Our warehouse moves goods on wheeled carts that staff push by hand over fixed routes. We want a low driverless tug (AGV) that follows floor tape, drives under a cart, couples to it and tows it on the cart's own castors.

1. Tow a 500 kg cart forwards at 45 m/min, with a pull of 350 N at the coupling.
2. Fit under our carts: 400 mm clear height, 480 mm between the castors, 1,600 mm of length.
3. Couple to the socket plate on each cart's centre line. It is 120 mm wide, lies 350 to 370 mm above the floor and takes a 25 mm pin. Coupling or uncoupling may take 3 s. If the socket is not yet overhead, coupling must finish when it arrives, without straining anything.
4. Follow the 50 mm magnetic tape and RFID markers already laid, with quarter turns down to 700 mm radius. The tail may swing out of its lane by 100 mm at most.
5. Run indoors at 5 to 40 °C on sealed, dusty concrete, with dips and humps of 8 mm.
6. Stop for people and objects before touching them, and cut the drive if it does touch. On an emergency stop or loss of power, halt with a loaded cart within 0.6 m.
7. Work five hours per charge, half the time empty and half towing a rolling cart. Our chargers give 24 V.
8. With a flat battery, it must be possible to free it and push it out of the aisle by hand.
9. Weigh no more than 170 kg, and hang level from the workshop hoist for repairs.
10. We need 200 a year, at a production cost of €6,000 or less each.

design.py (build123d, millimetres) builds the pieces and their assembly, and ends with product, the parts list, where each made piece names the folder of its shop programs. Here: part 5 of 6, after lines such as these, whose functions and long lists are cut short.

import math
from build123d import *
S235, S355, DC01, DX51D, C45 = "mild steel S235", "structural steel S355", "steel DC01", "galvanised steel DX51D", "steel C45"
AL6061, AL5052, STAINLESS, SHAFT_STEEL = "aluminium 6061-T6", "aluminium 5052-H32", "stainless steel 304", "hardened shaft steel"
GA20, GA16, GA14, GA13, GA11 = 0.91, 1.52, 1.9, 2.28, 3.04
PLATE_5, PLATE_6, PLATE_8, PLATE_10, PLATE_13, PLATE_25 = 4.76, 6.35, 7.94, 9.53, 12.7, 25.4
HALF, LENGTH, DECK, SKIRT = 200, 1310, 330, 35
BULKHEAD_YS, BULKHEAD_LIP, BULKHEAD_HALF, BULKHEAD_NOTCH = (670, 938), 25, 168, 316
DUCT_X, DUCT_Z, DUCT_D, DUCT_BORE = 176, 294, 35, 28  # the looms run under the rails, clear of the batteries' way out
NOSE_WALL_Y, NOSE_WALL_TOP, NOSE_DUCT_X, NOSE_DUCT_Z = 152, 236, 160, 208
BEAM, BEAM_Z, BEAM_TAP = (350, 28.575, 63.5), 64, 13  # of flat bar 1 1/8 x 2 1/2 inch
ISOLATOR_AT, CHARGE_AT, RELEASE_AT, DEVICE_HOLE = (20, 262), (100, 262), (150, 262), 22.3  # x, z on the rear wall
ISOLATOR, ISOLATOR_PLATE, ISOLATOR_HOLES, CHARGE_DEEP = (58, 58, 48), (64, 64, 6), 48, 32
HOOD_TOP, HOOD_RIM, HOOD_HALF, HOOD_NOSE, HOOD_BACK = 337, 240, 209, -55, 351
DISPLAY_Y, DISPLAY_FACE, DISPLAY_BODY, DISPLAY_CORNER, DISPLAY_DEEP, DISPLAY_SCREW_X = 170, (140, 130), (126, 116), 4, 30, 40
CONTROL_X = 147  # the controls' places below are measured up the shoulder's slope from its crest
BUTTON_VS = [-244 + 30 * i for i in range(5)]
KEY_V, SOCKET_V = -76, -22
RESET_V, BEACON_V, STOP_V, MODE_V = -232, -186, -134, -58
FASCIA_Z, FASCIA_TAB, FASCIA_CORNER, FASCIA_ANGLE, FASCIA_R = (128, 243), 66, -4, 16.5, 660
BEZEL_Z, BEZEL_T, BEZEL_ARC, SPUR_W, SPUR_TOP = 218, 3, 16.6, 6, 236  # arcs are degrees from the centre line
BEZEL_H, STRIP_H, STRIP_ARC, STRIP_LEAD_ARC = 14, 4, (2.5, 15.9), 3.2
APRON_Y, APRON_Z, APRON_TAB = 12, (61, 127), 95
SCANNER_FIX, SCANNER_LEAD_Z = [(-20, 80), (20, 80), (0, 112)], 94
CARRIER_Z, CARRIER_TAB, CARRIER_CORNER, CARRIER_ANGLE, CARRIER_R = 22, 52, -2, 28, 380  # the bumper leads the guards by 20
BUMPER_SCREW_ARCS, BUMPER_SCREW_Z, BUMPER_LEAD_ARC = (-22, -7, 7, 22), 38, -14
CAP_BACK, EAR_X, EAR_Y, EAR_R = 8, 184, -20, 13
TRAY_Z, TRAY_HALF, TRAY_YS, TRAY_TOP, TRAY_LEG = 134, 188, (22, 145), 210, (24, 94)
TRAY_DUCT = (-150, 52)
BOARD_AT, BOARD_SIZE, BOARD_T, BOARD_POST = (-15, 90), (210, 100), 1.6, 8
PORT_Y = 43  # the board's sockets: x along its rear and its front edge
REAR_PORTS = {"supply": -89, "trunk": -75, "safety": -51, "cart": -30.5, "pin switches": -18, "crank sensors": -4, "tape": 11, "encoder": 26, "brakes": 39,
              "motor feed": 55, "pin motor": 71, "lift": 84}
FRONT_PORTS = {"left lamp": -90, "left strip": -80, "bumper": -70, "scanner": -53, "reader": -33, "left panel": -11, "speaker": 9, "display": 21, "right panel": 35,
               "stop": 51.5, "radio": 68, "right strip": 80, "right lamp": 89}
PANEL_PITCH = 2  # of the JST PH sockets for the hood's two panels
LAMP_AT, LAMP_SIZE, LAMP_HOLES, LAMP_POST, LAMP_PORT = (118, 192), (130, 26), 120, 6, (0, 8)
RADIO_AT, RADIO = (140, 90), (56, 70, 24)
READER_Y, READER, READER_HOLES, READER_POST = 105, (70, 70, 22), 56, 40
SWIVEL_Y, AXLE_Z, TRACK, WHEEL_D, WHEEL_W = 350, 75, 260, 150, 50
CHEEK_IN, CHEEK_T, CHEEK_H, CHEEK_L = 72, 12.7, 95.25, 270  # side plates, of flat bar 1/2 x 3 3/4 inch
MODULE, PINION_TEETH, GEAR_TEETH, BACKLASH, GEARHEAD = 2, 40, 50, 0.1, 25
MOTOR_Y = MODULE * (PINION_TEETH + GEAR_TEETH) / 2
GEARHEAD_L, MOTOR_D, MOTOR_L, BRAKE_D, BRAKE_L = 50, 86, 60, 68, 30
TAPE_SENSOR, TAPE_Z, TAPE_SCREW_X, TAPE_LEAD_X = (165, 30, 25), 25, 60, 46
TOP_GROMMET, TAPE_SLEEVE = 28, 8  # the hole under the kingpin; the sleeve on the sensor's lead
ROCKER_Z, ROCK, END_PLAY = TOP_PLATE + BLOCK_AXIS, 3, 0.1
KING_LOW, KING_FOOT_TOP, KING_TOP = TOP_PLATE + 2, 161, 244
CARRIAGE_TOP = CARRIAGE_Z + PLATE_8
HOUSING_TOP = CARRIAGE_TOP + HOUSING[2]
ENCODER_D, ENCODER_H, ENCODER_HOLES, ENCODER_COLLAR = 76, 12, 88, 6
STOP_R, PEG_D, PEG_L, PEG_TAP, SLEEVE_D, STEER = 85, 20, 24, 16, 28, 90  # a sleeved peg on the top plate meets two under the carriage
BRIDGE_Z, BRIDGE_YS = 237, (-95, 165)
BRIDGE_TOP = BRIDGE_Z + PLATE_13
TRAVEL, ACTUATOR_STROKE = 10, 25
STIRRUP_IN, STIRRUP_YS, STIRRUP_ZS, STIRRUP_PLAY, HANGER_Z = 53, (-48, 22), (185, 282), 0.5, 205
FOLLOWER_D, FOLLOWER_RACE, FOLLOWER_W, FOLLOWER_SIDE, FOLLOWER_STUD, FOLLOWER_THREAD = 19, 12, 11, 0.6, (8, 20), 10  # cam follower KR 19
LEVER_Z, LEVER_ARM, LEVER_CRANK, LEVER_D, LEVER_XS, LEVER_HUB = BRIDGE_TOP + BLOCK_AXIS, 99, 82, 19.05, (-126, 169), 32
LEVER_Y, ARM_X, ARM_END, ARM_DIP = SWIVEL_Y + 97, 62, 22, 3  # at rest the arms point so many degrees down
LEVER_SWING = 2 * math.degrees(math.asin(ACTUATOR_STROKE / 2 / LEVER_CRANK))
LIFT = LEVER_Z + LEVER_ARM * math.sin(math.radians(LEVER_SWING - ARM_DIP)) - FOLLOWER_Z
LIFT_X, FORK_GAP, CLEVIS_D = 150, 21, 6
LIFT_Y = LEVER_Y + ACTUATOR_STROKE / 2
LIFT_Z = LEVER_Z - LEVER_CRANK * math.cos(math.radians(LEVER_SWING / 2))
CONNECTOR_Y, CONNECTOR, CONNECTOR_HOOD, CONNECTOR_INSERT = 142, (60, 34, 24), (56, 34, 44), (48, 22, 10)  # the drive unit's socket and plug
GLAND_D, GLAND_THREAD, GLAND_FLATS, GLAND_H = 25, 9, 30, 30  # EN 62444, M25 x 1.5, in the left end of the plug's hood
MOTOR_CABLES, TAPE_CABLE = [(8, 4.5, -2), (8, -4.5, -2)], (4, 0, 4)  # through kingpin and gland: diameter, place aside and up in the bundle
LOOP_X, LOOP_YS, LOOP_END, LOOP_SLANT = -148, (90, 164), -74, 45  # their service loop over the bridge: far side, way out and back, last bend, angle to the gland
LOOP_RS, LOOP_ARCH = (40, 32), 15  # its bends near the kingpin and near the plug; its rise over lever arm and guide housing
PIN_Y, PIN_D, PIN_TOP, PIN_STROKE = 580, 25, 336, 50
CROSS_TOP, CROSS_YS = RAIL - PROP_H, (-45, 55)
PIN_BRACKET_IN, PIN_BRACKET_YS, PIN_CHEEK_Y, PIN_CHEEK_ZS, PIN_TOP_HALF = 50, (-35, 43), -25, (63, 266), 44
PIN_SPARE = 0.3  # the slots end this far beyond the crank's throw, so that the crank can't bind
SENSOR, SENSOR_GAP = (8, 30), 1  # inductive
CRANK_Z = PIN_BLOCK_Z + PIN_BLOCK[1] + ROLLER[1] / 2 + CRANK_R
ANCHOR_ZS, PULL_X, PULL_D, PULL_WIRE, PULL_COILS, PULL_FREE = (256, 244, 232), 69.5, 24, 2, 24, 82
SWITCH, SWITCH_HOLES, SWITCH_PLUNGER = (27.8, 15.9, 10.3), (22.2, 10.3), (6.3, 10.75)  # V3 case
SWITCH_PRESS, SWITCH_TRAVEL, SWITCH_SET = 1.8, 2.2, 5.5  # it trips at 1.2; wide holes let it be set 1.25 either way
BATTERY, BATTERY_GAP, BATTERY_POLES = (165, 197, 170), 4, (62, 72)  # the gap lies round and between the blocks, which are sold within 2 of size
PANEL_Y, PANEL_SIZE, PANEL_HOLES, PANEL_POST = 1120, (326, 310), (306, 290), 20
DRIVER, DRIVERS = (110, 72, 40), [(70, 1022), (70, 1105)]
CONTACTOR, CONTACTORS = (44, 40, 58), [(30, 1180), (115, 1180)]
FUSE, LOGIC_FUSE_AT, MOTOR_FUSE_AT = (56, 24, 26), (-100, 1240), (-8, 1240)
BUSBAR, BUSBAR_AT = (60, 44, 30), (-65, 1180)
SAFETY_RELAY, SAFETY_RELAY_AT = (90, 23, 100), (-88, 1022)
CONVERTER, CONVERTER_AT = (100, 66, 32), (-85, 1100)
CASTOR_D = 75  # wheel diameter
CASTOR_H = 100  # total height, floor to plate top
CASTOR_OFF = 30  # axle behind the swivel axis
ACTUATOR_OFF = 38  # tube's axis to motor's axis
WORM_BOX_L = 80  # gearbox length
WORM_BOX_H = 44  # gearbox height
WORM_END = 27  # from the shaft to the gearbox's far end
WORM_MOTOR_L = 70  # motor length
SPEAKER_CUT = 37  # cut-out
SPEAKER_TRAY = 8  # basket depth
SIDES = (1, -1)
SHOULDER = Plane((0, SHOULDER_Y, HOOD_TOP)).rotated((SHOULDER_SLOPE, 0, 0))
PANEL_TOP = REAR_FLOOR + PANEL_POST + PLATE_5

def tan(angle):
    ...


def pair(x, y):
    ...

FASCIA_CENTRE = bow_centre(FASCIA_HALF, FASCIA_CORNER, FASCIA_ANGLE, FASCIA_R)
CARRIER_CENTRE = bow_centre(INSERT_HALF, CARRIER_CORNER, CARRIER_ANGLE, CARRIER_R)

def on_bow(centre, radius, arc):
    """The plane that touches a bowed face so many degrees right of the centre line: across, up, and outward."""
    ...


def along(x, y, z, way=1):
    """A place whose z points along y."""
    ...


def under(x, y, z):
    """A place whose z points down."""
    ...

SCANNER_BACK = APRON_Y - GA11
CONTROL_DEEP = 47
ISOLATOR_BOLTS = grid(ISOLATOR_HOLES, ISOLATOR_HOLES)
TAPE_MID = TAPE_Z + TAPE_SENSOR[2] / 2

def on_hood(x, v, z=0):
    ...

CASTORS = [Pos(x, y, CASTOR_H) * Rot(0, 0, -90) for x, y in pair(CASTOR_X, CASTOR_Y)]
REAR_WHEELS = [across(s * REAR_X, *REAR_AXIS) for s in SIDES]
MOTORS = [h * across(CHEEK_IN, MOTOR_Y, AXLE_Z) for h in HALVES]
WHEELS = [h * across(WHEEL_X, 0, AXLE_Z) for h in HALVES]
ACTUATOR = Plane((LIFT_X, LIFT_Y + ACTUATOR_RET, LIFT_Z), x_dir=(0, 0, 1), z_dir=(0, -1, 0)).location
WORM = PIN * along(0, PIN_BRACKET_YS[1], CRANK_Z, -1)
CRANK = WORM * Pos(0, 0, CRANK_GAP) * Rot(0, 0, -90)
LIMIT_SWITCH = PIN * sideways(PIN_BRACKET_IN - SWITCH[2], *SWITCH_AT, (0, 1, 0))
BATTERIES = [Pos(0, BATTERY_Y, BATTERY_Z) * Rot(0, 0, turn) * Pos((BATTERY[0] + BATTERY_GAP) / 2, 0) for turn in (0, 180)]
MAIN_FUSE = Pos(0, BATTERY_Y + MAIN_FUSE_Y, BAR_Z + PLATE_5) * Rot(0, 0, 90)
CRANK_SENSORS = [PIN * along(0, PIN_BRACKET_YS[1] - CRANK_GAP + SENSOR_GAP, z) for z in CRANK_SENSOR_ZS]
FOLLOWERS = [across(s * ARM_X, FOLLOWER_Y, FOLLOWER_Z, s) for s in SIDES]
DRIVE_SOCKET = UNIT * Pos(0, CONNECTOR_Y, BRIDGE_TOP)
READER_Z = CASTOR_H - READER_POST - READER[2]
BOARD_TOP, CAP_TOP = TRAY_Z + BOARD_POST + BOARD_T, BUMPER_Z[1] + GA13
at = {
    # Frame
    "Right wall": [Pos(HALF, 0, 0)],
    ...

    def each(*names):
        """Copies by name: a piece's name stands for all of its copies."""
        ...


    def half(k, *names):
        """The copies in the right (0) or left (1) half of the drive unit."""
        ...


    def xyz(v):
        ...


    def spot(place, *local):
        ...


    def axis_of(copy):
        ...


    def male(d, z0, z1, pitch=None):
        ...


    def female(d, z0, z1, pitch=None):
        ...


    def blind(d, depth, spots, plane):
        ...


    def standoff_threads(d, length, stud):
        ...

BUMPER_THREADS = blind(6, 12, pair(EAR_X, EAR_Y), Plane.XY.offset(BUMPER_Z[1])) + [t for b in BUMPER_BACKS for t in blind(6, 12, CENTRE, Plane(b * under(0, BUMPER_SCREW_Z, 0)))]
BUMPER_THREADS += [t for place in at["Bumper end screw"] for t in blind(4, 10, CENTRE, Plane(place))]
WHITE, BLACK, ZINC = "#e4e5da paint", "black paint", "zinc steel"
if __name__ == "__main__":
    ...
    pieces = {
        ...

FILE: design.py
        "Pin motor tags": {"bought": "worm gear motor 24 V 1.5 A, 12 rpm, 10 N m, 80 x 56, keyed shaft 12 mm on ball bearings for 500 N", "material": "brass", "finish": "brass", "grams": 0.22},
        "Pin motor shaft": {"bought": "worm gear motor 24 V 1.5 A, 12 rpm, 10 N m, 80 x 56, keyed shaft 12 mm on ball bearings for 500 N", "material": "steel", "finish": "steel", "grams": 52},
        "Pin motor screw": {"bought": "ISO10642 M4x10", "finish": "stainless steel"},
        "Pin crank": {"folder": "pin_crank", "material": S355, "finish": "blackened steel"},
        "Crank key": {"bought": "parallel key DIN 6885 A 4 x 4 x 10", "material": "steel C45", "finish": "steel"},
        "Crank set screw": {"bought": "ISO4026 M4x8"},
        "Crank sensor": {"bought": "inductive proximity sensor M8 x 1, flush, 2 mm, 24 V PNP", "material": "stainless steel 304", "finish": "stainless steel", "grams": 10, "threads": [male(8, 0, SENSOR[1], 1)]},
        "Crank sensor nut": {"bought": "sensor lock nut M8 x 1", "material": "nickel brass", "finish": "nickel", "grams": 3, "threads": [female(8, 0, 4, 1)]},
        "Pin sensor": {"bought": "inductive proximity sensor M8 x 1, flush, 2 mm, 24 V PNP", "material": "stainless steel 304", "finish": "stainless steel", "grams": 10, "threads": [male(8, 0, SENSOR[1], 1)]},
        "Pin sensor nut": {"bought": "sensor lock nut M8 x 1", "material": "nickel brass", "finish": "nickel", "grams": 3, "threads": [female(8, 0, 4, 1)]},
        "Roller spacer": {"bought": "spacer sleeve 5.3 x 8 x 3", "material": "steel", "finish": "zinc steel"},
        "Roller inner": {"bought": "BEARING 625"},
        "Roller": {"bought": "BEARING 625"},
        "Roller screw": {"bought": "ISO4762 M5x16"},
        "Limit switch": {"bought": "limit switch, snap action, V3 case, pin plunger, 5 A", "material": "pbt", "finish": "black plastic", "grams": 6},
        "Limit switch plunger": {"bought": "limit switch, snap action, V3 case, pin plunger, 5 A", "material": "pbt", "finish": "red plastic", "grams": 0.1},
        "Switch washer": {"bought": "large washer ISO 7093 M3, 3.2 x 9 x 0.8", "material": "steel", "finish": "zinc steel"},
        "Switch screw": {"bought": "ISO7380 M3x20", "finish": "stainless steel"},
        "Switch nut": {"bought": "ISO10511 M3"},
        "Cart sensor": {"bought": "retro-reflective photoelectric sensor M12 x 1, 24 V", "material": "nickel brass", "finish": "nickel", "grams": 30, "threads": [male(12, 0, -20, 1)]},
        "Cart sensor nut": {"bought": "sensor lock nut M12 x 1", "material": "nickel brass", "finish": "nickel", "grams": 4, "threads": [female(12, 0, 4, 1)]},
        "Battery tray": {"folder": "battery_tray", "material": DX51D, "finish": ZINC},
        "Battery": {"bought": "gel lead battery 12 V 40 Ah, 197 x 165 x 170, M6 terminals", "material": "ABS and lead", "finish": "dark grey plastic", "grams": 12800},
        "Tray pad": {"bought": "self-adhesive EPDM foam strip 20 x 6, 80 long", "material": "foam", "finish": "black rubber", "grams": 1.2},
        "Battery nut": {"bought": "ISO7040 M6"},
        "Battery standoff": {"bought": "hexagon standoff M6 x 180, stud 15", "material": "steel", "finish": "zinc steel", "threads": standoff_threads(6, 180, 15)},
        "Battery bar": {"folder": "battery_bar", "material": S235, "finish": ZINC},
        "Battery pad": {"bought": "self-adhesive EPDM foam strip 50 x 15, 160 long", "material": "foam", "finish": "black rubber", "grams": 15},
        "Battery screw": {"bought": "ISO4762 M6x16"},
        "Main fuse": {"bought": "fuse holder with 40 A MIDI fuse, 58 V", "material": "pbt", "finish": "red plastic", "grams": 45},
        "Fuse screw": {"bought": "ISO7380 M4x8", "finish": "stainless steel"},
        "Plate standoff": {"bought": "hexagon standoff M5 x 20, stud 6", "material": "steel", "finish": "zinc steel", "threads": standoff_threads(5, 20, 6)},
        "Electrical plate": {"folder": "electrical_plate", "material": AL5052, "finish": "aluminium"},
        "Plate screw": {"bought": "ISO7380 M5x12", "finish": "stainless steel"},
        "Motor driver": {"bought": "brushless motor driver 24 V, 12 A, 25 A peak, with enable input, RS-485", "material": "aluminium", "finish": "black paint", "grams": 380},
        "Contactor": {"bought": "DC contactor 24 V coil, 50 A, with mirror contact", "material": "pbt", "finish": "black plastic", "grams": 190},
        "Logic fuse": {"bought": "fuse holder with 7.5 A blade fuse, 32 V", "material": "pbt", "finish": "black plastic", "grams": 35},
        "Motor fuse": {"bought": "fuse holder with 7.5 A blade fuse, 32 V", "material": "pbt", "finish": "black plastic", "grams": 35},
        "Distribution block": {"bought": "two-pole distribution block 80 A", "material": "pa6", "finish": "grey plastic", "grams": 130},
        "Safety relay": {"bought": "two-channel safety relay 24 V with 8.2 kohm edge input, 3 NO contacts of 8 A", "material": "pa6", "finish": "yellow plastic", "grams": 190},
        "Converter": {"bought": "DC/DC converter 18-36 V to 24 V, 100 W", "material": "aluminium", "finish": "aluminium", "grams": 330},
        "Unit screw": {"bought": "ISO7380 M4x8", "finish": "stainless steel"},
        "Isolator": {"bought": "rotary cam isolator switch 63 A, for fixing behind a panel, holes 48 x 48", "material": "pa6", "finish": "grey plastic", "grams": 290, "threads": blind(4, 12, ISOLATOR_BOLTS, Plane.XY)},
        "Isolator knob": {"bought": "isolator handle with plate 64 x 64, for a 6 mm square shaft", "material": "pa6", "finish": "red plastic", "grams": 40},
        "Isolator screw": {"bought": "ISO7380 M4x16", "finish": "stainless steel"},
        "Charge socket": {"bought": "keyed two-pole charge socket 40 A with pilot contacts, 22 mm hole", "material": "pa6", "finish": "black plastic", "grams": 45, "threads": [male(22, 0, -16, 1.5)]},
        "Charge socket nut": {"bought": "panel nut M22 x 1.5", "material": "pa6", "finish": "black plastic", "grams": 3, "threads": [female(22, 0, 5, 1.5)]},
        "Release switch": {"bought": "key switch with spring return for a 22 mm hole, 24 V 2 A, key free at rest only, 1 NO and 2 NC", "material": "zinc alloy", "finish": "chrome", "grams": 65, "threads": [male(22, 0, -16, 1.5)]},
        "Release switch nut": {"bought": "panel nut M22 x 1.5", "material": "pa6", "finish": "black plastic", "grams": 3, "threads": [female(22, 0, 5, 1.5)]},
        "Reader standoff": {"bought": "hexagon standoff M4 x 40, stud 8", "material": "steel", "finish": "zinc steel", "threads": standoff_threads(4, 40, 8)},
        "Marker reader": {"bought": "RFID floor marker reader 24 V, RS-485", "material": "ABS", "finish": "dark grey plastic", "grams": 140},
        "Reader screw": {"bought": "ISO4762 M4x30"},
        "Nose tray": {"folder": "nose_tray", "material": DX51D, "finish": ZINC},
        "Tray nut": {"bought": "CLINCH M5"},
        "Tray screw": {"bought": "ISO7380 M5x10", "finish": "stainless steel"},
        "Tray shim": {"bought": "slotted shim 24 x 35 x 0.8, slot 8.5, laminated to peel", "material": "stainless steel 304", "finish": "stainless steel"},
        "Board standoff": {"bought": "hexagon standoff M3 x 8, stud 6", "material": "steel", "finish": "zinc steel", "threads": standoff_threads(3, 8, 6)},
        "Control board": {"folder": "control_board", "material": "FR4", "finish": "green"},
        "Lamp standoff": {"bought": "hexagon standoff M3 x 6, stud 6", "material": "steel", "finish": "zinc steel", "threads": standoff_threads(3, 6, 6)},
        "Lamp board": {"folder": "lamp_board", "material": "FR4", "finish": "white"},
        "Board screw": {"bought": "ISO4762 M3x6"},
        "Speaker frame": {"bought": "full-range loudspeaker 40 x 40 x 18, 8 ohm, 3 W", "material": "zinc steel", "finish": "zinc steel", "grams": 27},
        "Speaker magnet": {"bought": "full-range loudspeaker 40 x 40 x 18, 8 ohm, 3 W", "material": "hard ferrite", "finish": "black ferrite", "grams": 16},
        "Speaker cone": {"bought": "full-range loudspeaker 40 x 40 x 18, 8 ohm, 3 W", "material": "paper", "finish": "black paper", "grams": 0.8, "flexible": True},
        "Speaker terminals": {"bought": "full-range loudspeaker 40 x 40 x 18, 8 ohm, 3 W", "material": "tinned brass on fibre board", "finish": "tin", "grams": 0.38},
        "Speaker screw": {"bought": "ISO4762 M3x6"},
        "Radio": {"bought": "radio modem 433 MHz, 24 V, RS-485", "material": "aluminium", "finish": "blue paint", "grams": 110},
        "Radio screw": {"bought": "ISO4762 M3x6"},
        "Apron": {"folder": "apron", "material": DC01, "finish": WHITE},
        "Apron nut": {"bought": "CLINCH M5"},
        "Apron screw": {"bought": "ISO7380 M5x10", "finish": "stainless steel"},
        "Scanner bracket": {"folder": "scanner_bracket", "material": S235, "finish": WHITE},
        "Scanner guard": {"folder": "scanner_guard", "material": S355, "finish": WHITE},
        "Scanner": {"bought": "infrared obstacle scanner 180 degrees, 3 m, 15 areas chosen by 4 inputs, 24 V", "material": "PC", "finish": "#23201c plastic", "grams": 400, "threads": blind(4, 8, [(x, -z) for x, z in SCANNER_FIX], Plane(along(0, 0, 0)))},
        "Scanner screw": {"bought": "ISO4762 M4x10"},
        "Scanner bracket screw": {"bought": "ISO7380 M5x16", "finish": "stainless steel"},
        "Bumper carrier": {"folder": "bumper_carrier", "material": S235, "finish": BLACK},
        "Bumper cap": {"folder": "bumper_cap", "material": S235, "finish": BLACK},
        "Bumper": {"bought": "safety bumper 400 x 33 x 40, skinned foam with hard ends on an aluminium back, trips in 8 mm, 8.2 kohm end resistor", "material": "foam", "finish": "#262d2e rubber", "grams": 350, "threads": BUMPER_THREADS},
        "Bumper screw": {"bought": "ISO7380 M6x12", "finish": "stainless steel"},
        "Bumper end screw": {"bought": "ISO7380 M4x8", "finish": "stainless steel"},
        "Cap screw": {"bought": "ISO4762 M6x12", "finish": "stainless steel"},
        "Foot nut": {"bought": "CLINCH M5"},
        "Foot screw": {"bought": "ISO7380 M5x10", "finish": "stainless steel"},
        "Antenna": {"bought": "whip antenna 433 MHz with M6 stud", "material": "steel and rubber", "finish": "black plastic", "grams": 30, "threads": [male(6, 0, -10)]},
        "Fascia": {"folder": "fascia", "material": DC01, "finish": WHITE},
        "Fascia screw": {"bought": "ISO7380 M5x10", "finish": "stainless steel"},
        "Fascia shim": {"bought": "slotted shim 24 x 35 x 0.8, slot 8.5, laminated to peel", "material": "stainless steel 304", "finish": "stainless steel"},
        "Light bezel": {"folder": "light_bezel", "material": "ABS", "finish": "#1d261c plastic"},
        "Light strip": {"bought": "flexible LED strip in silicone 24 V 2 W, 154 x 3.6 x 3", "material": "silicone", "finish": "#8ea183 plastic", "grams": 3},
        "Right lens": {"folder": "right_lens", "material": "acrylic", "finish": "#b43c48 plastic"},
        "Left lens": {"folder": "left_lens", "material": "acrylic", "finish": "#b43c48 plastic"},
        "Hood": {"folder": "hood", "material": "ABS", "finish": "#e2652c plastic"},
        "Right hood bracket": {"folder": "right_hood_bracket", "material": DX51D, "finish": ZINC},
        "Left hood bracket": {"folder": "left_hood_bracket", "material": DX51D, "finish": ZINC},
        "Hood nut": {"bought": "CLINCH M5"},
        "Hood screw": {"bought": "ISO7380 M5x12", "finish": "stainless steel"},
        "Display": {"bought": "touch panel 5.6 inch, 24 V 5 W, RS-485", "material": "PC", "finish": "#a8a8a4 plastic", "grams": 420, "threads": blind(4, 9, pair(DISPLAY_SCREW_X, 0), Plane(under(0, 0, -DISPLAY_DEEP)))},
        "Display clamp": {"folder": "display_clamp", "material": DX51D, "finish": ZINC},
        "Clamp trim": {"bought": "push-on edge trim with a 6 mm sponge crown, 60 long", "material": "foam", "finish": "black rubber", "grams": 2},
        "Display screw": {"bought": "ISO7380 M4x8", "finish": "stainless steel"},
        "Button strip": {"folder": "button_strip", "material": STAINLESS, "finish": "stainless steel"},
        "Button": {"bought": "stainless push button for a 19 mm hole, 24 V, 1 NO", "material": "stainless steel 304", "finish": "stainless steel", "grams": 25, "threads": [male(19, 0, -16, 1)]},
        "Button nut": {"bought": "panel nut M19 x 1", "material": "nickel brass", "finish": "nickel", "grams": 4, "threads": [female(19, 0, 3, 1)]},
        "Key switch": {"bought": "key switch for a 22 mm hole, 24 V, 1 NO", "material": "zinc alloy", "finish": "#3a2a18 plastic", "grams": 45, "threads": [male(22, 0, -16, 1.5)]},
        "Pendant socket": {"bought": "capped pendant socket for a 16 mm hole, 4 poles", "material": "pa6", "finish": "#3a2a18 plastic", "grams": 12, "threads": [male(16, 0, -16, 1)]},
        "Socket nut": {"bought": "panel nut M16 x 1", "material": "nickel brass", "finish": "nickel", "grams": 3, "threads": [female(16, 0, 3, 1)]},
        "Reset button": {"bought": "push button for a 22 mm hole, 24 V, 1 NO", "material": "pa6", "finish": "#4a4028 plastic", "grams": 25, "threads": [male(22, 0, -16, 1.5)]},
        "Beacon": {"bought": "amber LED lamp for a 22 mm hole, 24 V 20 mA", "material": "PC", "finish": "#f4b85a plastic", "grams": 18, "threads": [male(22, 0, -16, 1.5)]},
        "Stop button": {"bought": "emergency stop button for a 22 mm hole, low 40 mm head, latching, 3 NC", "material": "pa6", "finish": "#b8443c plastic", "grams": 35, "threads": [male(22, 0, -16, 1.5)]},
        "Stop button head": {"bought": "emergency stop button for a 22 mm hole, low 40 mm head, latching, 3 NC", "material": "pa6", "finish": "#c8484c plastic", "grams": 14},
        "Mode knob": {"bought": "rotary selector with knob for a 22 mm hole, 24 V, 2 positions", "material": "pa6", "finish": "black plastic", "grams": 30, "threads": [male(22, 0, -16, 1.5)]},
        "Control nut": {"bought": "panel nut M22 x 1.5", "material": "pa6", "finish": "black plastic", "grams": 3, "threads": [female(22, 0, 5, 1.5)]},
        "Deck standoff": {"bought": "hexagon standoff M6 x 40, stud 8", "material": "steel", "finish": "zinc steel", "threads": standoff_threads(6, 40, 8)},
        "Front deck": {"folder": "front_deck", "material": AL5052, "finish": WHITE},
        "Rear deck": {"folder": "rear_deck", "material": AL5052, "finish": WHITE},
        "Deck screw": {"bought": "ISO10642 M5x12", "finish": WHITE},
        "Deck prop screw": {"bought": "ISO7380 M6x12", "finish": "stainless steel"},
        "Pin flange": {"folder": "pin_flange", "material": AL6061, "finish": "#77776f anodised aluminium"},
        "Wiper": {"bought": "rod wiper 25 x 33 x 5, nitrile rubber", "material": "rubber", "finish": "black rubber"},
        "Flange screw": {"bought": "ISO10642 M4x10", "finish": "stainless steel"},
    }

    X, Y, Z, NX, NY, NZ = [1, 0, 0], [0, 1, 0], [0, 0, 1], [-1, 0, 0], [0, -1, 0], [0, 0, -1]
    HANDS = ("right", "left")
    bodies = {
        "frame": each("Right wall"),
        "stirrup": each("Stirrup", "Stirrup tie"),
        "carriage": each("Carriage", "Swivel housing", "Housing pin", "Housing screw", "Swivel bearing outer", "Outer spacer", "Encoder case", "Encoder screw",
                         "Stop peg-2", "Stop peg-3", "Peg screw-2", "Peg screw-3", "Post", "Post screw", "Spring seat", "Hanger screw"),
        "kingpin": each("Kingpin", "Trunnion", "Swivel bearing inner", "Bearing spacer", "Kingpin nut", "Cable bush", "Encoder rotor", "Encoder set screw"),
        "drive frame": each("Top plate", "Side plate", "Hub", "Hub screw", "Axle bearing outer", "Circlip", "Drive motor", "Motor screw", "Base plate", "Base screw",
                            "Gear pan", "Pan screw", "Top screw", "Gear guard", "Guard screw", "Tape bracket", "Tape bracket screw", "Tape sensor", "Tape sensor washer", "Tape sensor screw",
                            "Top grommet", "Stop peg-1", "Peg screw-1", "Peg sleeve") + half(0, "Pivot block", "Pivot bush", "Block screw"),
        "lever": each("Lever shaft", "Lever arm", "Lever crank", "Lift roller stud", "Arm washer", "Arm nut", "Clevis pin-1", "Clevis clip-1"),
        "actuator": each("Actuator housing", "Actuator motor"),
        "actuator rod": each("Actuator rod"),
        "tow pin": each("Tow pin", "Pin block", "Pin buffer", "Pin end screw", "Pin guide screw"),
        "pin crank": each("Pin crank", "Pin motor shaft", "Crank key", "Crank set screw", "Roller spacer", "Roller inner", "Roller screw"),
        "roller": each("Roller"),
        "switch plunger": each("Limit switch plunger"),
        "stop head": each("Stop button head"),
    }

    def hinge(name, on, moves, place, axis, span=None, **more):
        return {"name": name, "type": "hinge", "on": on, "moves": moves, "at": xyz(place), "axis": axis, **({"range": span} if span else {}), **more}

    def slide(name, on, moves, place, axis, span, **more):
        return {**hinge(name, on, moves, place, axis, span, **more), "type": "slide"}

    # Suspension and rocker work all the time, on uneven floors; on a level one they have room only once the lift has raised the wheels
    OFF_FLOOR = {"lift actuator": 9}
    HANGING = {"suspension": -TRAVEL}  # the stirrup takes up the suspension's slack before it lifts
    joints = [
        slide("drive lift", "frame", "stirrup", (0, SWIVEL_Y, BRIDGE_Z), Z, [0, LIFT], after=HANGING),
        slide("suspension", "stirrup", "carriage", (0, SWIVEL_Y, HANGER_Z), Z, [-TRAVEL, TRAVEL], after=OFF_FLOOR),
        hinge("swivel", "carriage", "kingpin", (0, SWIVEL_Y, CARRIAGE_TOP), Z, [-STEER, STEER]),  # no motor of its own: the two wheels steer it by their speeds
        hinge("rocker", "kingpin", "drive frame", (0, SWIVEL_Y, ROCKER_Z), Y, [-ROCK, ROCK], after=OFF_FLOOR),
        hinge("lift lever", "frame", "lever", (0, LEVER_Y, LEVER_Z), NX, [0, LEVER_SWING], after=HANGING),
        hinge("actuator swing", "frame", "actuator", ACTUATOR.position, X),
        slide("lift actuator", "actuator", "actuator rod", (LIFT_X, LIFT_Y, LIFT_Z), NY, [0, ACTUATOR_STROKE], after=HANGING),
        hinge("pin crank", "frame", "pin crank", CRANK.position, Y, [0, 180]),
        hinge("roller", "pin crank", "roller", at["Roller"][0].position, Y),
        slide("tow pin", "frame", "tow pin", (0, PIN_Y, CROSS_TOP), Z, [-PIN_SPARE, PIN_STROKE]),
        slide("limit switch", "frame", "switch plunger", spot(LIMIT_SWITCH, *SWITCH_PLUNGER, SWITCH[2] / 2), Z, [round(SWITCH_PRESS - SWITCH_TRAVEL, 1), SWITCH_PRESS]),
        slide("stop button", "frame", "stop head", at["Stop button"][0].position, xyz(-SHOULDER.z_dir), [0, 5]),
    ]
    for k, hand in enumerate(HANDS):
        bodies[f"{hand} wheel"] = half(k, "Axle", "Axle bearing inner", "Gear key", "Wheel key", "Wheel gear", "Wheel centre", "Tyre", "Wheel washer", "Wheel lock washer", "Wheel screw")
        bodies[f"{hand} pinion"] = half(k, "Drive motor shaft", "Pinion key", "Pinion", "Pinion washer", "Pinion lock washer", "Pinion screw")
        bodies[f"{hand} castor fork"] = half(k, "Castor fork")
        bodies[f"{hand} castor wheel"] = half(k, "Castor wheel")
        bodies[f"{hand} rear wheel"] = half(k, "Rear wheel")
        bodies[f"{hand} lift roller"] = half(k, "Lift roller")
        joints += [
            hinge(f"{hand} wheel", "drive frame", f"{hand} wheel", spot(WHEELS[k], 0, 0, WHEEL_W / 2), X),
            hinge(f"{hand} pinion", "drive frame", f"{hand} pinion", MOTORS[k].position, X),
            hinge(f"{hand} castor swivel", "frame", f"{hand} castor fork", CASTORS[k].position, Z),
            hinge(f"{hand} castor wheel", f"{hand} castor fork", f"{hand} castor wheel", spot(CASTORS[k], -CASTOR_OFF, 0, CASTOR_D / 2 - CASTOR_H), X),
            hinge(f"{hand} rear wheel", "frame", f"{hand} rear wheel", REAR_WHEELS[k].position, X),
            hinge(f"{hand} lift roller", "lever", f"{hand} lift roller", spot(FOLLOWERS[k], 0, 0, -FOLLOWER_SIDE - FOLLOWER_W / 2), X),
        ]

    def joined(how, these, *those):
        """Each of these with its like among those, or with the only one."""
        a, b = each(these), each(*those)
        return [[c, b[i * len(b) // len(a)], how] for i, c in enumerate(a)]

    CROSS_PIECES = each("Bulkhead", "Rear wall", "Nose wall", "Castor seat", "Battery floor", "Rear floor", "Bridge", "Crossmember")
    joins = [
        *[[c, wall, "weld"] for c in CROSS_PIECES for wall in each("Right wall", "Left wall")],  # MIG fillets
        *joined("weld", "Nose beam", "Castor seat"), *joined("weld", "Bulkhead", "Battery floor"), *joined("weld", "Actuator lug", "Crossmember"),
        *joined("weld", "Rear floor", "Bulkhead-2"), *joined("weld", "Rear floor", "Rear wall"),
        *joined("weld", "Lever arm", "Lever shaft"), *joined("weld", "Lever crank", "Lever shaft"), *joined("weld", "Stirrup", "Stirrup tie"),
        *joined("weld", "Scanner guard", "Scanner bracket"), *joined("weld", "Bumper cap", "Bumper carrier"),  # TIG
        *joined("press", "Axle bearing inner", "Axle"), *joined("press", "Swivel bearing inner", "Kingpin"),
        *joined("press", "Cable bush", "Kingpin"), *joined("press", "Pin bush", "Pin housing"),
        *joined("press", "Guide bush", "Guide housing"), *joined("press", "Pin buffer", "Tow pin"),
        *joined("press", "Pivot bush", "Pivot block"), *joined("press", "Housing pin", "Carriage"), *joined("press", "Housing pin", "Swivel housing"),
        *joined("press", "Wiper", "Pin flange"), *joined("press", "Peg sleeve", "Stop peg-1"), *joined("clamp", "Clamp trim", "Display clamp"),
        *joined("press", "Rail nut", "Right wall", "Left wall"), *joined("press", "Fascia nut", "Right wall", "Left wall"),
        *joined("press", "Strap nut", "Bulkhead-2"), *joined("press", "Pin bracket nut", "Pin bracket"),
        *joined("press", "Floor nut", "Rear floor"),
        *joined("press", "Tray nut", "Nose tray"), *joined("press", "Apron nut", "Apron"), *joined("press", "Foot nut", "Bumper carrier"),
        *joined("press", "Hood nut", "Right hood bracket", "Left hood bracket"), *joined("glue", "Battery pad", "Battery bar"),
        *joined("glue", "Tray pad", "Battery tray"),
        *[[c, "Fascia-1", "glue"] for c in each("Light bezel", "Light strip", "Right lens", "Left lens")],  # acrylic foam tape
        *[[c, "Hood-1", "glue"] for c in each("Right hood bracket", "Left hood bracket")],  # methacrylate adhesive
    ]

    def put(way, travel, *names):
        return {"put": [n for n in names if n[0] == "@"] or each(*names), "from": way, "travel": travel}

    def in_turn(way, travel, *names):
        return [put(way, travel, n) for n in names]

    def inserted(travel, *names):
        """Screws, nuts and the like, each along its own axis."""
        ways = [(c, axis_of(c)) for c in each(*names)]
        return [put(way, travel, *[c for c, w in ways if w == way]) for i, (_, way) in enumerate(ways) if way not in [w for _, w in ways[:i]]]

    def group(name, first, *steps):
        return {"group": name, "steps": [{"put": each(first)}, *steps]}

    def drive_half(k):
        out, back = (X, NX) if k == 0 else (NX, X)
        rings = list(zip(half(k, "Axle bearing inner"), half(k, "Axle bearing outer")))
        return group(f"{HANDS[k]} half", *half(k, "Axle"),
                     put(back, 30, *rings[0]), put(out, 100, *rings[1]), put(NZ, 20, *half(k, "Gear key", "Wheel key")),
                     put(out, 140, *half(k, "Hub")), put(back, 20, *half(k, "Circlip")),
                     put(out, 90, *half(k, "Side plate")), put(out, 30, *half(k, "Hub screw")),
                     put(back, 50, *half(k, "Drive motor", "Drive motor shaft")), put(out, 30, *half(k, "Motor screw")),
                     put(NZ, 20, *half(k, "Pinion key")),
                     *[put(out, 90, *half(k, n)) for n in ("Wheel gear", "Pinion", "Pinion washer", "Pinion lock washer", "Pinion screw")],
                     put(out, 60, *half(k, "Wheel centre", "Tyre")), *[put(out, 30, *half(k, n)) for n in ("Wheel washer", "Wheel lock washer", "Wheel screw")])

    def pivot(k):
        return group(f"pivot {k}", f"Pivot block-{k}", *inserted(20, f"Pivot bush-{k}"))

    def guide(k):
        return group(f"guide {k}", f"Guide housing-{k}", *inserted(45, f"Guide bush-{2 * k - 1}", f"Guide bush-{2 * k}"))

    def clinched(sheet, *nuts):
        return group(sheet, sheet, *inserted(8, *nuts))

    UP_SLOPE = xyz(SHOULDER.z_dir)
    order = [
        {"put": ["Right wall-1"]}, *inserted(8, *half(0, "Rail nut", "Fascia nut")),
        clinched("Bulkhead-2", "Strap nut"), clinched("Rear floor", "Floor nut"), clinched("Left wall", *half(1, "Rail nut", "Fascia nut")),
        *in_turn(NX, 40, "Castor seat", "Nose wall", "Bridge", "Crossmember", "Battery floor", "Bulkhead-1", "@Bulkhead-2", "@Rear floor", "Rear wall"),
        put(NY, 40, "Nose beam"), *in_turn(NZ, 30, "Actuator lug-1", "Actuator lug-2"), put(NX, 60, "@Left wall"),  # the frame is now welded and powder coated
        put(NY, 10, *each("Grommet")[:-1]), put(Y, 10, "Earthing strap"), *inserted(12, "Strap screw"), *inserted(20, "Eye bolt"),
        *[put(NZ, 130, *half(k, "Castor plate", "Castor fork", "Castor wheel")) for k in (0, 1)], *inserted(12, "Castor screw"),
        group("rear axle", "Rear axle", *[put(way, 50, *half(k, "Rear wheel sleeve", "Rear wheel")) for k, way in enumerate((X, NX))]),
        put(NZ, 130, "@rear axle"), *inserted(25, "Rear axle screw"), put(NZ, 60, "Rear axle shim"),  # shims are peeled to suit, and go in before their screws are tightened
        *inserted(20, "Reader standoff"), put(NZ, 40, "Marker reader"), *inserted(35, "Reader screw"),
        drive_half(0), drive_half(1), pivot(1), pivot(2),
        group("carriage", "Carriage", *inserted(20, "Housing pin", "Stop peg-2", "Stop peg-3"), *inserted(25, "Peg screw-2", "Peg screw-3"),
              *inserted(20, "Post"), *inserted(20, "Post screw")),
        group("top", "Top plate", put(NZ, 10, "Top grommet"), put(Z, 10, "Stop peg-1"), *inserted(25, "Peg screw-1"), put(Z, 30, "Peg sleeve")),
        group("rocker", "Kingpin", put(Y, 20, "@pivot 1"), put(Y, 40, "Trunnion-1"), put(NY, 20, "@pivot 2"), put(NY, 40, "Trunnion-2")),
        group("stirrup", "Stirrup-1", *in_turn(NX, 20, "Stirrup tie", "Stirrup-2")),
        group("drive unit", "Base plate", put(X, 170, "@right half"), put(NX, 170, "@left half"), *inserted(20, "Base screw"), put(NZ, 120, "Gear pan"), *inserted(12, "Pan screw"),
              put(Z, 40, "@top"), put(Y, 220, "Gear guard-1"), put(NY, 220, "Gear guard-2"), *inserted(30, "Top screw", "Guard screw"),
              put(NY, 20, "Tape bracket"), *inserted(20, "Tape bracket screw"), put(NY, 20, "Tape sensor"), *in_turn(NY, 40, "Tape sensor washer", "Tape sensor screw"),
              put(Z, 50, "@rocker"), *inserted(35, *half(0, "Block screw")), put(Z, 110, "@carriage"),
              put(Z, 80, *half(0, "Swivel bearing inner", "Swivel bearing outer")), *in_turn(Z, 70, "Bearing spacer", "Outer spacer"),
              put(Z, 60, *half(1, "Swivel bearing inner", "Swivel bearing outer")), put(Z, 40, "Kingpin nut"), put(Z, 80, "Swivel housing"), *inserted(65, "Housing screw"),
              put(Z, 30, "Encoder case", "Encoder rotor"), *inserted(15, "Encoder screw", "Encoder set screw", "Cable bush"), put(Z, 110, "@stirrup"), *inserted(20, "Hanger screw"),
              *in_turn(Z, 135, "Spring seat", "Wheel spring", "Spring plate")),
        put(NZ, 310, "@drive unit"), *[step for k in (1, 2, 3, 4) for step in (guide(k), put(Z, 135, f"@guide {k}"))],
        *inserted(70, "Guide screw"), *in_turn(Z, 40, "Preload screw", "Preload nut"),  # the housings are screwed down where they run freely; the preload is set on scales
        pivot(3), pivot(4),
        group("lever", "Lever shaft", put(NX, 220, "Lever arm-1"), put(NX, 100, "Lever arm-2"), *in_turn(X, 70, "Lever crank-1", "Lever crank-2"),
              put(NX, 25, "@pivot 3"), put(X, 25, "@pivot 4")),
        put(Z, 160, "@lever"), *inserted(90, *half(1, "Block screw")),
        *[put(way, 35, *half(k, "Lift roller stud", "Lift roller")) for k, way in enumerate((NX, X))], *inserted(12, "Arm washer"), *inserted(12, "Arm nut"),
        put(Z, 90, "Drive socket"), *inserted(12, "Drive socket screw"), group("drive plug", "Drive plug", *inserted(12, "Plug gland")), put(Z, 90, "@drive plug"),
        put(NZ, 190, "Actuator housing", "Actuator motor", "Actuator rod"), {"put": each("Clevis pin"), "path": [[-40, 0, 0], [0, 50, 0], [0, 0, -190]]}, put(Y, 15, "Clevis clip"),
        group("pin module", "Pin bracket", *inserted(8, "Pin bracket nut"),
              put(NX, 15, "Limit switch", "Limit switch plunger"), *in_turn(X, 25, "Switch washer", "Switch screw"), *inserted(8, "Switch nut"),
              put(Y, 30, "Pin gearbox", "Pin motor", "Pin motor tags", "Pin motor shaft"), *inserted(15, "Pin motor screw"),
              *inserted(25, "Crank sensor", "Pin sensor"), *inserted(30, "Crank sensor nut", "Pin sensor nut"), put(NZ, 10, "Crank key"),
              put(NY, 20, "Pin crank"), *inserted(12, "Crank set screw"), put(NY, 15, "Roller spacer"), put(NY, 15, "Roller inner", "Roller"), *inserted(20, "Roller screw"),
              *in_turn(NY, 70, "Pin block", "Pin buffer"), put(NY, 40, "Pin spring"),
              *inserted(65, "Pin guide screw", "Anchor screw"), *inserted(12, "Anchor nut")),
        put(NZ, 320, "@pin module"), put(Z, 12, "Pin bracket washer"), *inserted(25, "Pin bracket screw", "Deck standoff"), put(Z, 40, "Cart sensor"), *inserted(25, "Cart sensor nut"),
        group("pin housing", "Pin housing", *inserted(25, "Pin bush")), put(Z, 160, "@pin housing"), *inserted(35, "Pin housing screw"),
        put(Z, 250, "Tow pin"), *inserted(25, "Pin end screw"),  # the bracket's screws are tightened now, where the pin runs freely
        put(Y, 30, "Loom clip"), *inserted(12, "Clip screw"),
        group("battery bar", "Battery bar", put(NZ, 10, "Battery pad"), put(Z, 10, "Main fuse"), *inserted(12, "Fuse screw")),
        group("battery tray", "Battery tray", *inserted(10, *each("Tray pad")[:-1]), put(Z, 35, each("Tray pad")[-1])),
        *in_turn(Z, 300, "@battery tray", "Battery standoff"), *inserted(12, "Battery nut"), *in_turn(Z, 300, "Battery", "@battery bar"), *inserted(20, "Battery screw", "Plate standoff"),
        group("electrics", "Electrical plate", put(Z, 20, "Motor driver", "Contactor", "Logic fuse", "Motor fuse", "Distribution block", "Safety relay", "Converter"),
              *inserted(12, "Unit screw")),
        put(Z, 170, "@electrics"), *inserted(15, "Plate screw"), {"put": ["Isolator-1"], "path": [[0, -45, 0], [0, 0, 110]]}, put(Y, 20, "Isolator knob"), *inserted(20, "Isolator screw"),
        *inserted(55, "Charge socket", "Release switch"), *inserted(50, "Charge socket nut", "Release switch nut"),
        group("nose tray", "Nose tray", *inserted(8, "Tray nut"), put(Z, 10, each("Grommet")[-1]), *inserted(12, "Board standoff", "Lamp standoff"), *inserted(12, "Control board", "Lamp board", "Radio"),
              put(NY, 30, "Speaker frame", "Speaker magnet", "Speaker cone", "Speaker terminals"), *inserted(12, "Board screw", "Speaker screw", "Radio screw")),
        put(Z, 160, "@nose tray"), *inserted(12, "Tray screw"), put(Z, 170, "Tray shim"),
        clinched("Apron", "Apron nut"), put(NY, 110, "@Apron"), *inserted(12, "Apron screw"),
        group("scanner", "Scanner bracket", *in_turn(NY, 20, "Scanner guard-1", "Scanner guard-2"), put(Z, 70, "Scanner"), *inserted(15, "Scanner screw")),
        put(NY, 30, "@scanner"), *inserted(20, "Scanner bracket screw"),
        group("bumper", "Bumper carrier", *inserted(8, "Foot nut"), put(Z, 20, "Bumper cap"), put(NY, 50, "Bumper"), *inserted(15, "Bumper screw", "Bumper end screw", "Cap screw")),
        put(NY, 140, "@bumper"), *inserted(12, "Foot screw"),
        group("fascia", "Fascia", put(NY, 15, "Light strip", "Right lens", "Left lens"), put(NY, 15, "Light bezel")),
        put(NY, 90, "@fascia"), *inserted(12, "Fascia screw", "Antenna"), put(Z, 60, "Fascia shim"),
        clinched("Right hood bracket", *half(0, "Hood nut")), clinched("Left hood bracket", *half(1, "Hood nut")), group("clamp", "Display clamp", put(Z, 10, "Clamp trim")),
        group("hood", "Hood", *in_turn(NZ, 100, "@Right hood bracket", "@Left hood bracket"), put(Z, 40, "Display"), put(NZ, 40, "@clamp"), *inserted(12, "Display screw"),
              put(UP_SLOPE, 10, "Button strip"), *inserted(55, "Button", "Key switch", "Pendant socket", "Reset button", "Beacon", "Mode knob"),
              put(UP_SLOPE, 55, "Stop button", "Stop button head"), *inserted(50, "Button nut", "Socket nut", "Control nut")),
        put(Z, 140, "@hood"), *inserted(15, "Hood screw"),
        group("deck", "Front deck", put(Z, 15, "Pin flange"), put(Z, 15, "Wiper"), *inserted(15, "Flange screw")),
        put(Z, 30, "@deck"), put(Z, 30, "Rear deck"), *inserted(15, "Deck screw", "Deck prop screw"),
    ]

    def cable(d, colour, *corners):
        """A cable along corners, each a point with its body if that isn't the frame, and its bend's radius if that isn't 3.2 diameters."""
        points, owners = [Vector(*c[:3]) for c in corners], [c[3] if len(c) > 3 else "frame" for c in corners]
        radii = [c[4] if len(c) > 4 else 3.2 * d for c in corners]
        ways = [(b - a).normalized() for a, b in zip(points, points[1:])]
        through = [[owners[0], xyz(points[0]), xyz(ways[0])]]
        for point, owner, radius, come, go in zip(points[1:], owners[1:], radii[1:], ways, ways[1:]):
            cut = max(radius * tan(come.get_angle(go) / 2), d / 2)
            through += [[owner, xyz(point - come * cut), xyz(come)], [owner, xyz(point + go * cut), xyz(go)]]
        return {"d": d, "finish": f"{colour} rubber", "through": through + [[owners[-1], xyz(points[-1]), xyz(ways[-1])]]}

    def port(name, pin=0):
        x, y = (REAR_PORTS[name], PORT_Y) if name in REAR_PORTS else (FRONT_PORTS[name], -PORT_Y)
        return BOARD_AT[0] + x + PANEL_PITCH * pin, BOARD_AT[1] + y, BOARD_TOP

    def above(point, z):
        return point[0], point[1], z

    def terminal(size, place, u=0, v=0):
        return place[0] + u, place[1] + v, PANEL_TOP + size[2]

    def jumper(d, colour, a, b):
        z = max(a[2], b[2]) + 4 * d
        return cable(d, colour, a, above(a, z), above(b, z), b)

    def lane(side, u, v):
        """A way along one wall, u and v off the grommets' middle: before and behind the nose wall, over the bridge."""
        x = side * NOSE_DUCT_X + u
        return [(x, BOARD_AT[1] + PORT_Y, NOSE_DUCT_Z + v), (x, NOSE_WALL_Y + 28, NOSE_DUCT_Z + v), (x + side * 10, SWIVEL_Y - 115, BRIDGE_TOP + 18 + v),
                (side * DUCT_X + u, SWIVEL_Y - 20, DUCT_Z + v)]

    def from_board(name, side, u, v):
        return [port(name), above(port(name), NOSE_DUCT_Z + v), *lane(side, u, v)]

    def to_rear(start, end):
        return [(start[0], BULKHEAD_YS[1] + 32, start[2]), above(end, start[2]), end]

    def trunk(d, colour, way, end):
        return cable(d, colour, *way, *to_rear(way[-1], end))

    def swivel_cable(kind, colour, d, u, v, *start):
        """From the drive frame up the kingpin and round the service loop. It lies loose all the way: its only clamp is the plug's gland."""
        end = spot(at["Plug gland"][0], v, -u, -GLAND_THREAD - 1)
        out, back, z = SWIVEL_Y + LOOP_YS[0] + u, SWIVEL_Y + LOOP_YS[1] - u, end[2]
        last = LOOP_END - u * tan(LOOP_SLANT / 2)
        rising = [(u, SWIVEL_Y - v, z), (u, out, z)]  # these two bends rise and fall with the carriage, but are not fastened to it
        lying = [(LOOP_X + u, out, z + LOOP_ARCH), (LOOP_X + u, back, z), (last - (back - end[1]) / tan(LOOP_SLANT), back, z), (last, end[1], z)]
        loop = [(*p, "carriage", LOOP_RS[0]) for p in rising] + [(*p, "frame", LOOP_RS[1]) for p in lying]
        return {**cable(d, colour, *[(*p, "drive frame") for p in (*start, above(rising[0], start[-1][2]))], *loop, end),
                "bought": f"torsion-rated robot cable, +-360 deg/m, PUR, screened, {d} mm, {kind}"}

    def motor_cable(k):
        d, u, v = MOTOR_CABLES[k]
        return swivel_cable("3 phase, 2 brake and 5 Hall cores", "orange", d, u, v, (u, SWIVEL_Y + SIDES[k] * (MOTOR_Y - MOTOR_D / 2), AXLE_Z))

    def driver_cable(k):
        u, z = 4.5 * SIDES[k], DUCT_Z + 6
        start = spot(DRIVE_SOCKET, CONNECTOR[0] / 2, -u, 14)
        return trunk(8, "orange", [start, (85, *start[1:]), (125, start[1], z), (DUCT_X + u, start[1], z)], terminal(DRIVER, DRIVERS[k], 44))

    def pole(k, s):
        return spot(BATTERIES[k], BATTERY_POLES[0], s * BATTERY_POLES[1], BATTERY[2] + 6)

    def from_batteries(start, u, v=-7):
        return [start, above(start, DUCT_Z + v), (DUCT_X + u - 40, BULKHEAD_YS[1] - 50 - 2 * u, DUCT_Z + v), (DUCT_X + u, BULKHEAD_YS[1] - 26, DUCT_Z + v)]

    def isolator(s, v, off=0):
        """A terminal on its right (1) or left side."""
        return ISOLATOR_AT[0] + s * (ISOLATOR[0] / 2 + off), LENGTH - GA11 - ISOLATOR[2] + 3, ISOLATOR_AT[1] + v

    def charger(u, off=0):
        return CHARGE_AT[0] + u, LENGTH - CHARGE_DEEP - off, CHARGE_AT[1]

    def control_lead(x, v, name, pin, z=0, d=2, colour="grey"):
        return cable(d, colour, spot(on_hood(x, v, z - CONTROL_DEEP)), spot(on_hood(x, v, -CONTROL_DEEP - 14)), (0.7 * x, BOARD_AT[1], NOSE_WALL_TOP + 8),
                     above(port(name, pin), TRAY_TOP + 14), port(name, pin))

    def up_through_tray(u, v, low, high):
        return [(TRAY_DUCT[0] + u, TRAY_DUCT[1] + v, z) for z in (low, high)]

    def lamp_leads(s, hand):
        x, y, z = s * LAMP_AT[0] + LAMP_PORT[0], TRAY_YS[0] - LAMP_POST - BOARD_T, LAMP_AT[1] + LAMP_PORT[1]
        lamp, strip, wall = port(f"{hand} lamp"), port(f"{hand} strip"), on_bow(FASCIA_CENTRE, FASCIA_R, s * STRIP_LEAD_ARC).location
        return [cable(2.5, "red", (x, y, z), (x, y - 14, z), (x, y - 14, TRAY_TOP + 10), above(lamp, TRAY_TOP + 10), lamp),
                cable(2.5, "white", spot(wall, 0, BEZEL_Z, 0), spot(wall, 0, BEZEL_Z, -20), above(strip, BEZEL_Z), strip)]

    def branch(name, side, u, v, *rest):
        """From the board along a wall, straight on to the first of the rest's y, then by the rest."""
        way = from_board(name, side, u, v)
        return [*way, (way[-1][0], rest[0][1], way[-1][2]), *rest]

    BUS = lambda u, v: terminal(BUSBAR, BUSBAR_AT, u, v)  # plus on the rear row, minus on the front row
    RELAY = lambda u: terminal(SAFETY_RELAY, SAFETY_RELAY_AT, u)
    STUD = lambda k, s: terminal(CONTACTOR, CONTACTORS[k], 11 * s)
    BUMPER_LEAD, BEHIND_BEAM = on_bow(CARRIER_CENTRE, CARRIER_R, BUMPER_LEAD_ARC).location, APRON_Y + GA13 + BEAM[1] + 11
    RELEASE = lambda u, off=0: (RELEASE_AT[0] + u, LENGTH - CONTROL_DEEP - off, RELEASE_AT[1])
    MOTOR_FUSE = lambda u: terminal(FUSE, MOTOR_FUSE_AT, u)
    BRAKE_LEAD, CRANK_LEADS = spot(DRIVE_SOCKET, -CONNECTOR[0] / 2, 0, 14), [spot(s, 0, 0, SENSOR[1]) for s in CRANK_SENSORS]
    TAPE_LEAD, BEHIND_PIN, SWITCH_X = spot(DRIVE_SOCKET, -CONNECTOR[0] / 2, -8, 14), PIN_Y + CROSS_YS[1] + 14, PIN_BRACKET_IN - SWITCH[2] / 2
    PIN_MOTOR_END, ACTUATOR_LEAD = spot(WORM, WORM_END - WORM_BOX_L - WORM_MOTOR_L, 0, -WORM_BOX_H / 2), spot(ACTUATOR, -0.9 * ACTUATOR_OFF, 0, -6)
    SWITCH_TAB, PIN_LEAD = spot(LIMIT_SWITCH, 4, -SWITCH[1] / 2 - 8, SWITCH[2] / 2), spot(at["Pin sensor"][0], 0, 0, SENSOR[1])
    CART_LEAD, RADIO_TOP = spot(at["Cart sensor"][0], 0, 0, -24), (*RADIO_AT, TRAY_Z + RADIO[2])
    SPEAKER_TAG = spot(at["Speaker frame"][0], 3, 1.5 - SPEAKER_CUT / 2, -SPEAKER_TRAY - 1)

    # Battery rail, 24 V 40 Ah: two batteries in series, 40 A fuse on the battery bar, isolator, distribution block (6 mm2); the charge socket joins between fuse and isolator.
    #   It gives 20 A at full pull and speed, 7.5 A towing a rolling cart and 2.5 A running empty: about 5 A in the mean, or six hours.
    # Drive rail, 24 V, 2 x 10 A, 2 x 25 A peak: distribution block, two contactors in series, both motor drivers (6 mm2).
    #   Each motor's phases, Hall sensors and brake coil run in one hybrid cable through the kingpin to the drive plug; from its socket on, the brakes have their own lead.
    # Motor rail, 24 V, 3.5 A, 8 A starting: distribution block, 7.5 A fuse, a contact of the safety relay, the board's motor feed (1.5 mm2).
    #   Board relays reverse the pin motor (1.5 A) and the lift actuator (2 A). The board reads the battery's voltage here.
    #   The lift's plug has pins and every other plug on the board has sleeves, so that it fits no other socket.
    # Logic rail, 24 V, 2.2 A of the converter's 4 A: 7.5 A fuse, converter, safety relay and control board, which makes 5 V for its own chips.
    #   Board outputs: brakes, the drivers' enable, the scanner's four area lines, lamp boards, light strips, beacon, speaker.
    #   Board inputs: buttons, key, knob, limit switch, pin, crank and cart sensors, scanner zones, safety relay, charger's pilot, release switch, the brakes' return.
    #   RS-485 for steering: drivers, tape sensor, swivel encoder, marker reader. A second RS-485 line: display, radio, pendant socket.
    #   The tape sensor's cable runs with the motors' through the kingpin to the drive plug, and has its own lead from the socket to the board.
    # Stop circuit: stop button and bumper plug into the board, which only passes their wires on to the safety relay; the charger's pilot and the release switch lie in the same loop.
    #   One contact of the relay holds both contactors. A second feeds the brake coils (2 x 0.3 A) and the drivers' enable, so the brakes close whatever the motors give back.
    #   The scanner goes to the controller, which picks its area by floor marker, stops by a ramp and goes on when the way is clear.
    # Release switch: a key that springs back. While it is held it opens the stop circuit, so that no motor can run, and feeds the brake coils from the battery, so that the vehicle can be pushed.
    #   That feed runs through a 1 A fuse on the board and the stop button's third contact: letting go of the key or striking the button closes the brakes.
    #   With no power at all, a hexagon key through the deck winds the drive unit up, and the pin can be pressed down against its springs.
    cables = [
        jumper(6, "red", pole(0, -1), pole(1, 1)), jumper(6, "red", pole(0, 1), spot(MAIN_FUSE, -20, 0, FUSE[2])),
        cable(6, "red", *from_batteries(spot(MAIN_FUSE, 20, 0, FUSE[2]), 6), (DUCT_X + 6, PANEL_Y, DUCT_Z - 7), isolator(1, 18, 30), isolator(1, 18)),
        trunk(6, "black", from_batteries(pole(1, -1), -6), BUS(22, -12)),
        cable(6, "red", isolator(-1, 0), isolator(-1, 0, 34), above(BUS(22, 12), ISOLATOR_AT[1]), BUS(22, 12)),
        cable(5, "red", charger(-4), charger(-4, 16.1), isolator(1, 0)),
        cable(5, "black", charger(4), charger(4, 45), above(BUS(10, -12), CHARGE_AT[1]), BUS(10, -12)),
        jumper(6, "red", BUS(8, 12), STUD(0, -1)), jumper(6, "red", STUD(0, 1), STUD(1, -1)),
        *[jumper(6, "red", STUD(1, 1), terminal(DRIVER, d, -44, 24)) for d in DRIVERS],
        *[jumper(6, "black", BUS(-2 - 10 * k, -12), terminal(DRIVER, d, -44, 8)) for k, d in enumerate(DRIVERS)],
        *[motor_cable(k) for k in (0, 1)], *[driver_cable(k) for k in (0, 1)],
        cable(3, "brown", *branch("brakes", -1, 7, -5, (-110, *BRAKE_LEAD[1:]), BRAKE_LEAD)),
        jumper(3, "red", BUS(-8, 12), MOTOR_FUSE(-20)), jumper(3, "red", MOTOR_FUSE(20), RELAY(-30)),
        trunk(5, "red", from_board("motor feed", -1, -8, 0), RELAY(-22)), trunk(3, "black", from_board("motor feed", -1, 7, 0), BUS(-18, -12)),
        cable(3, "red", RELEASE(-4), RELEASE(-4, 23), above(MOTOR_FUSE(20), RELEASE_AT[1]), MOTOR_FUSE(20)),
        cable(5, "yellow", RELEASE(4), RELEASE(4, 45), above(RELAY(-6), DUCT_Z + 10), RELAY(-6)),
        cable(3, "brown", *branch("motor feed", -1, 0, 9, above(RELEASE(0, 14), DUCT_Z + 9), *[above(RELEASE(0, off), RELEASE_AT[1] + 6) for off in (14, 0)])),
        cable(3, "yellow", above(charger(0), CHARGE_AT[1] + 6), above(charger(0, 35), CHARGE_AT[1] + 6), above(RELAY(2), DUCT_Z + 4), RELAY(2)),
        jumper(3, "red", BUS(-20, 12), terminal(FUSE, LOGIC_FUSE_AT, 20)), jumper(3, "red", terminal(FUSE, LOGIC_FUSE_AT, -20), terminal(CONVERTER, CONVERTER_AT, 40, 22)),
        jumper(3, "black", BUS(-24, -12), terminal(CONVERTER, CONVERTER_AT, 40, 10)), jumper(3, "blue", terminal(CONVERTER, CONVERTER_AT, -40, -20), RELAY(-38)),
        *[jumper(3, "yellow", RELAY(38 - 10 * k), terminal((0, 0, CONTACTOR[2] - 8), c, 0, -12)) for k, c in enumerate(CONTACTORS)],
        jumper(3, "grey", *[terminal(DRIVER, d, -44, -24) for d in DRIVERS]),
        trunk(4, "blue", from_board("supply", 1, 0, -1), terminal(CONVERTER, CONVERTER_AT, -40, 10)),
        trunk(4, "grey", from_board("trunk", -1, 3, 5), terminal(DRIVER, DRIVERS[0], -44, -12)),
        trunk(4, "yellow", from_board("safety", -1, -3, 5), RELAY(12)),
        control_lead(CONTROL_X, STOP_V, "stop", 0, d=4, colour="yellow"),
        cable(3, "yellow", spot(BUMPER_LEAD, 0, BUMPER_SCREW_Z, 0), spot(BUMPER_LEAD, 0, BUMPER_SCREW_Z, -97), above(spot(BUMPER_LEAD, 0, 0, -97), CASTOR_H - 18),
              *up_through_tray(-6, 5, CASTOR_H - 18, LAMP_AT[1] - 22), above(port("bumper"), LAMP_AT[1] - 22), port("bumper")),
        swivel_cable("2 twisted pairs", "grey", *TAPE_CABLE,
                     *[(x, SWIVEL_Y + y, TAPE_MID) for x, y in ((TAPE_LEAD_X, TAPE_SLEEVE - CHEEK_L / 2 - PLATE_5), (TAPE_LEAD_X, -41), (0, -41))]),
        cable(3, "grey", *from_board("encoder", -1, 3, -5)[:-1], (14, SWIVEL_Y - 110, KING_TOP + 20), (14, SWIVEL_Y - 28, KING_TOP + 14, "carriage"), (14, SWIVEL_Y - 28, HOUSING_TOP + ENCODER_H, "carriage")),
        cable(4, "black", *branch("pin motor", -1, -3, 0, (-DUCT_X - 3, BEHIND_PIN, CRANK_Z), (PIN_MOTOR_END[0] - 25, *PIN_MOTOR_END[1:]), PIN_MOTOR_END)),
        cable(4, "black", *branch("lift", 1, -6, -3, (LIFT_X, BEHIND_PIN, ACTUATOR_LEAD[2]), (*ACTUATOR_LEAD, "actuator"))),
        cable(3, "grey", *branch("cart", -1, -3, -5, (CART_LEAD[0], PIN_Y - 57, CART_LEAD[2] - 20), above(CART_LEAD, CART_LEAD[2] - 20), CART_LEAD)),
        cable(2.5, "grey", *branch("pin switches", 1, 6, -5, (PULL_X + 26, PIN_Y - 54, CRANK_Z + 60), (PULL_X + 26, PIN_Y - 54, PIN_LEAD[2]), (PULL_X + 26, *PIN_LEAD[1:]), PIN_LEAD)),
        cable(2.5, "grey", *branch("pin switches", 1, 2, -6, (SWITCH_X, PIN_Y - 58, CRANK_Z + 50), (SWITCH_X, PIN_Y - 32, CRANK_Z + 50),
                                   (SWITCH_X, PIN_Y - 32, SWITCH_TAB[2] - 14), above(SWITCH_TAB, SWITCH_TAB[2] - 14), SWITCH_TAB)),
        *[cable(2.5, "grey", *branch("crank sensors", -1, u, v, (x, BEHIND_PIN + 11, CRANK_Z + 90), (x, BEHIND_PIN + 11, end[2]), *[(0, BEHIND_PIN + 11, end[2])] * (x != 0), end))
          for end, x, u, v in zip(CRANK_LEADS, (45, 0), (-7, 1), (-4, -6))],
        cable(4, "black", (0, SCANNER_BACK, SCANNER_LEAD_Z), (0, BEHIND_BEAM, SCANNER_LEAD_Z), *up_through_tray(5, -3, SCANNER_LEAD_Z, LAMP_AT[1] - 14),
              above(port("scanner"), LAMP_AT[1] - 14), port("scanner")),
        cable(3, "grey", (0, READER_Y - READER[1] / 2, READER_Z + 11), (0, TRAY_DUCT[1], READER_Z + 11), (0, TRAY_DUCT[1], CASTOR_H - 14), *up_through_tray(5, 4, CASTOR_H - 14, LAMP_AT[1] - 6),
              above(port("reader"), LAMP_AT[1] - 6), port("reader")),
        cable(2.5, "black", (-EAR_X, EAR_Y + 12, CAP_TOP + 2), (-EAR_X, TRAY_DUCT[1] - 3, CAP_TOP + 2), (-EAR_X, TRAY_DUCT[1] - 3, CASTOR_H - 8), *up_through_tray(-6, -3, CASTOR_H - 8, LAMP_AT[1] + 4),
              (RADIO_AT[0], RADIO_AT[1] - 25, LAMP_AT[1] + 4), (RADIO_AT[0], RADIO_AT[1] - 25, RADIO_TOP[2])),
        jumper(3, "grey", port("radio"), RADIO_TOP),
        *lamp_leads(1, "right"), *lamp_leads(-1, "left"),
        cable(2, "white", SPEAKER_TAG, (28, *SPEAKER_TAG[1:]), (28, SPEAKER_TAG[1], LAMP_AT[1]), above(port("speaker"), LAMP_AT[1]), port("speaker")),
        cable(4, "grey", (0, DISPLAY_Y - 45, HOOD_TOP - DISPLAY_DEEP), (0, DISPLAY_Y - 45, NOSE_WALL_TOP + 20), above(port("display"), NOSE_WALL_TOP), port("display")),
        *[control_lead(-CONTROL_X, v, "left panel", i - 3, GA20) for i, v in enumerate(BUTTON_VS)],
        control_lead(-CONTROL_X, KEY_V, "left panel", 2), control_lead(-CONTROL_X, SOCKET_V, "left panel", 3),
        *[control_lead(CONTROL_X, v, "right panel", i - 1) for i, v in enumerate((RESET_V, BEACON_V, MODE_V))],
        cable(4, "grey", *branch("tape", -1, 3, 0, (LOOP_X, *TAPE_LEAD[1:]), TAPE_LEAD)),  # it dips under the service loop
    ]

    WHEEL_SPEED = 3000 / (GEARHEAD * GEAR_TEETH / PINION_TEETH) * 6  # degrees a second: 45 m/min
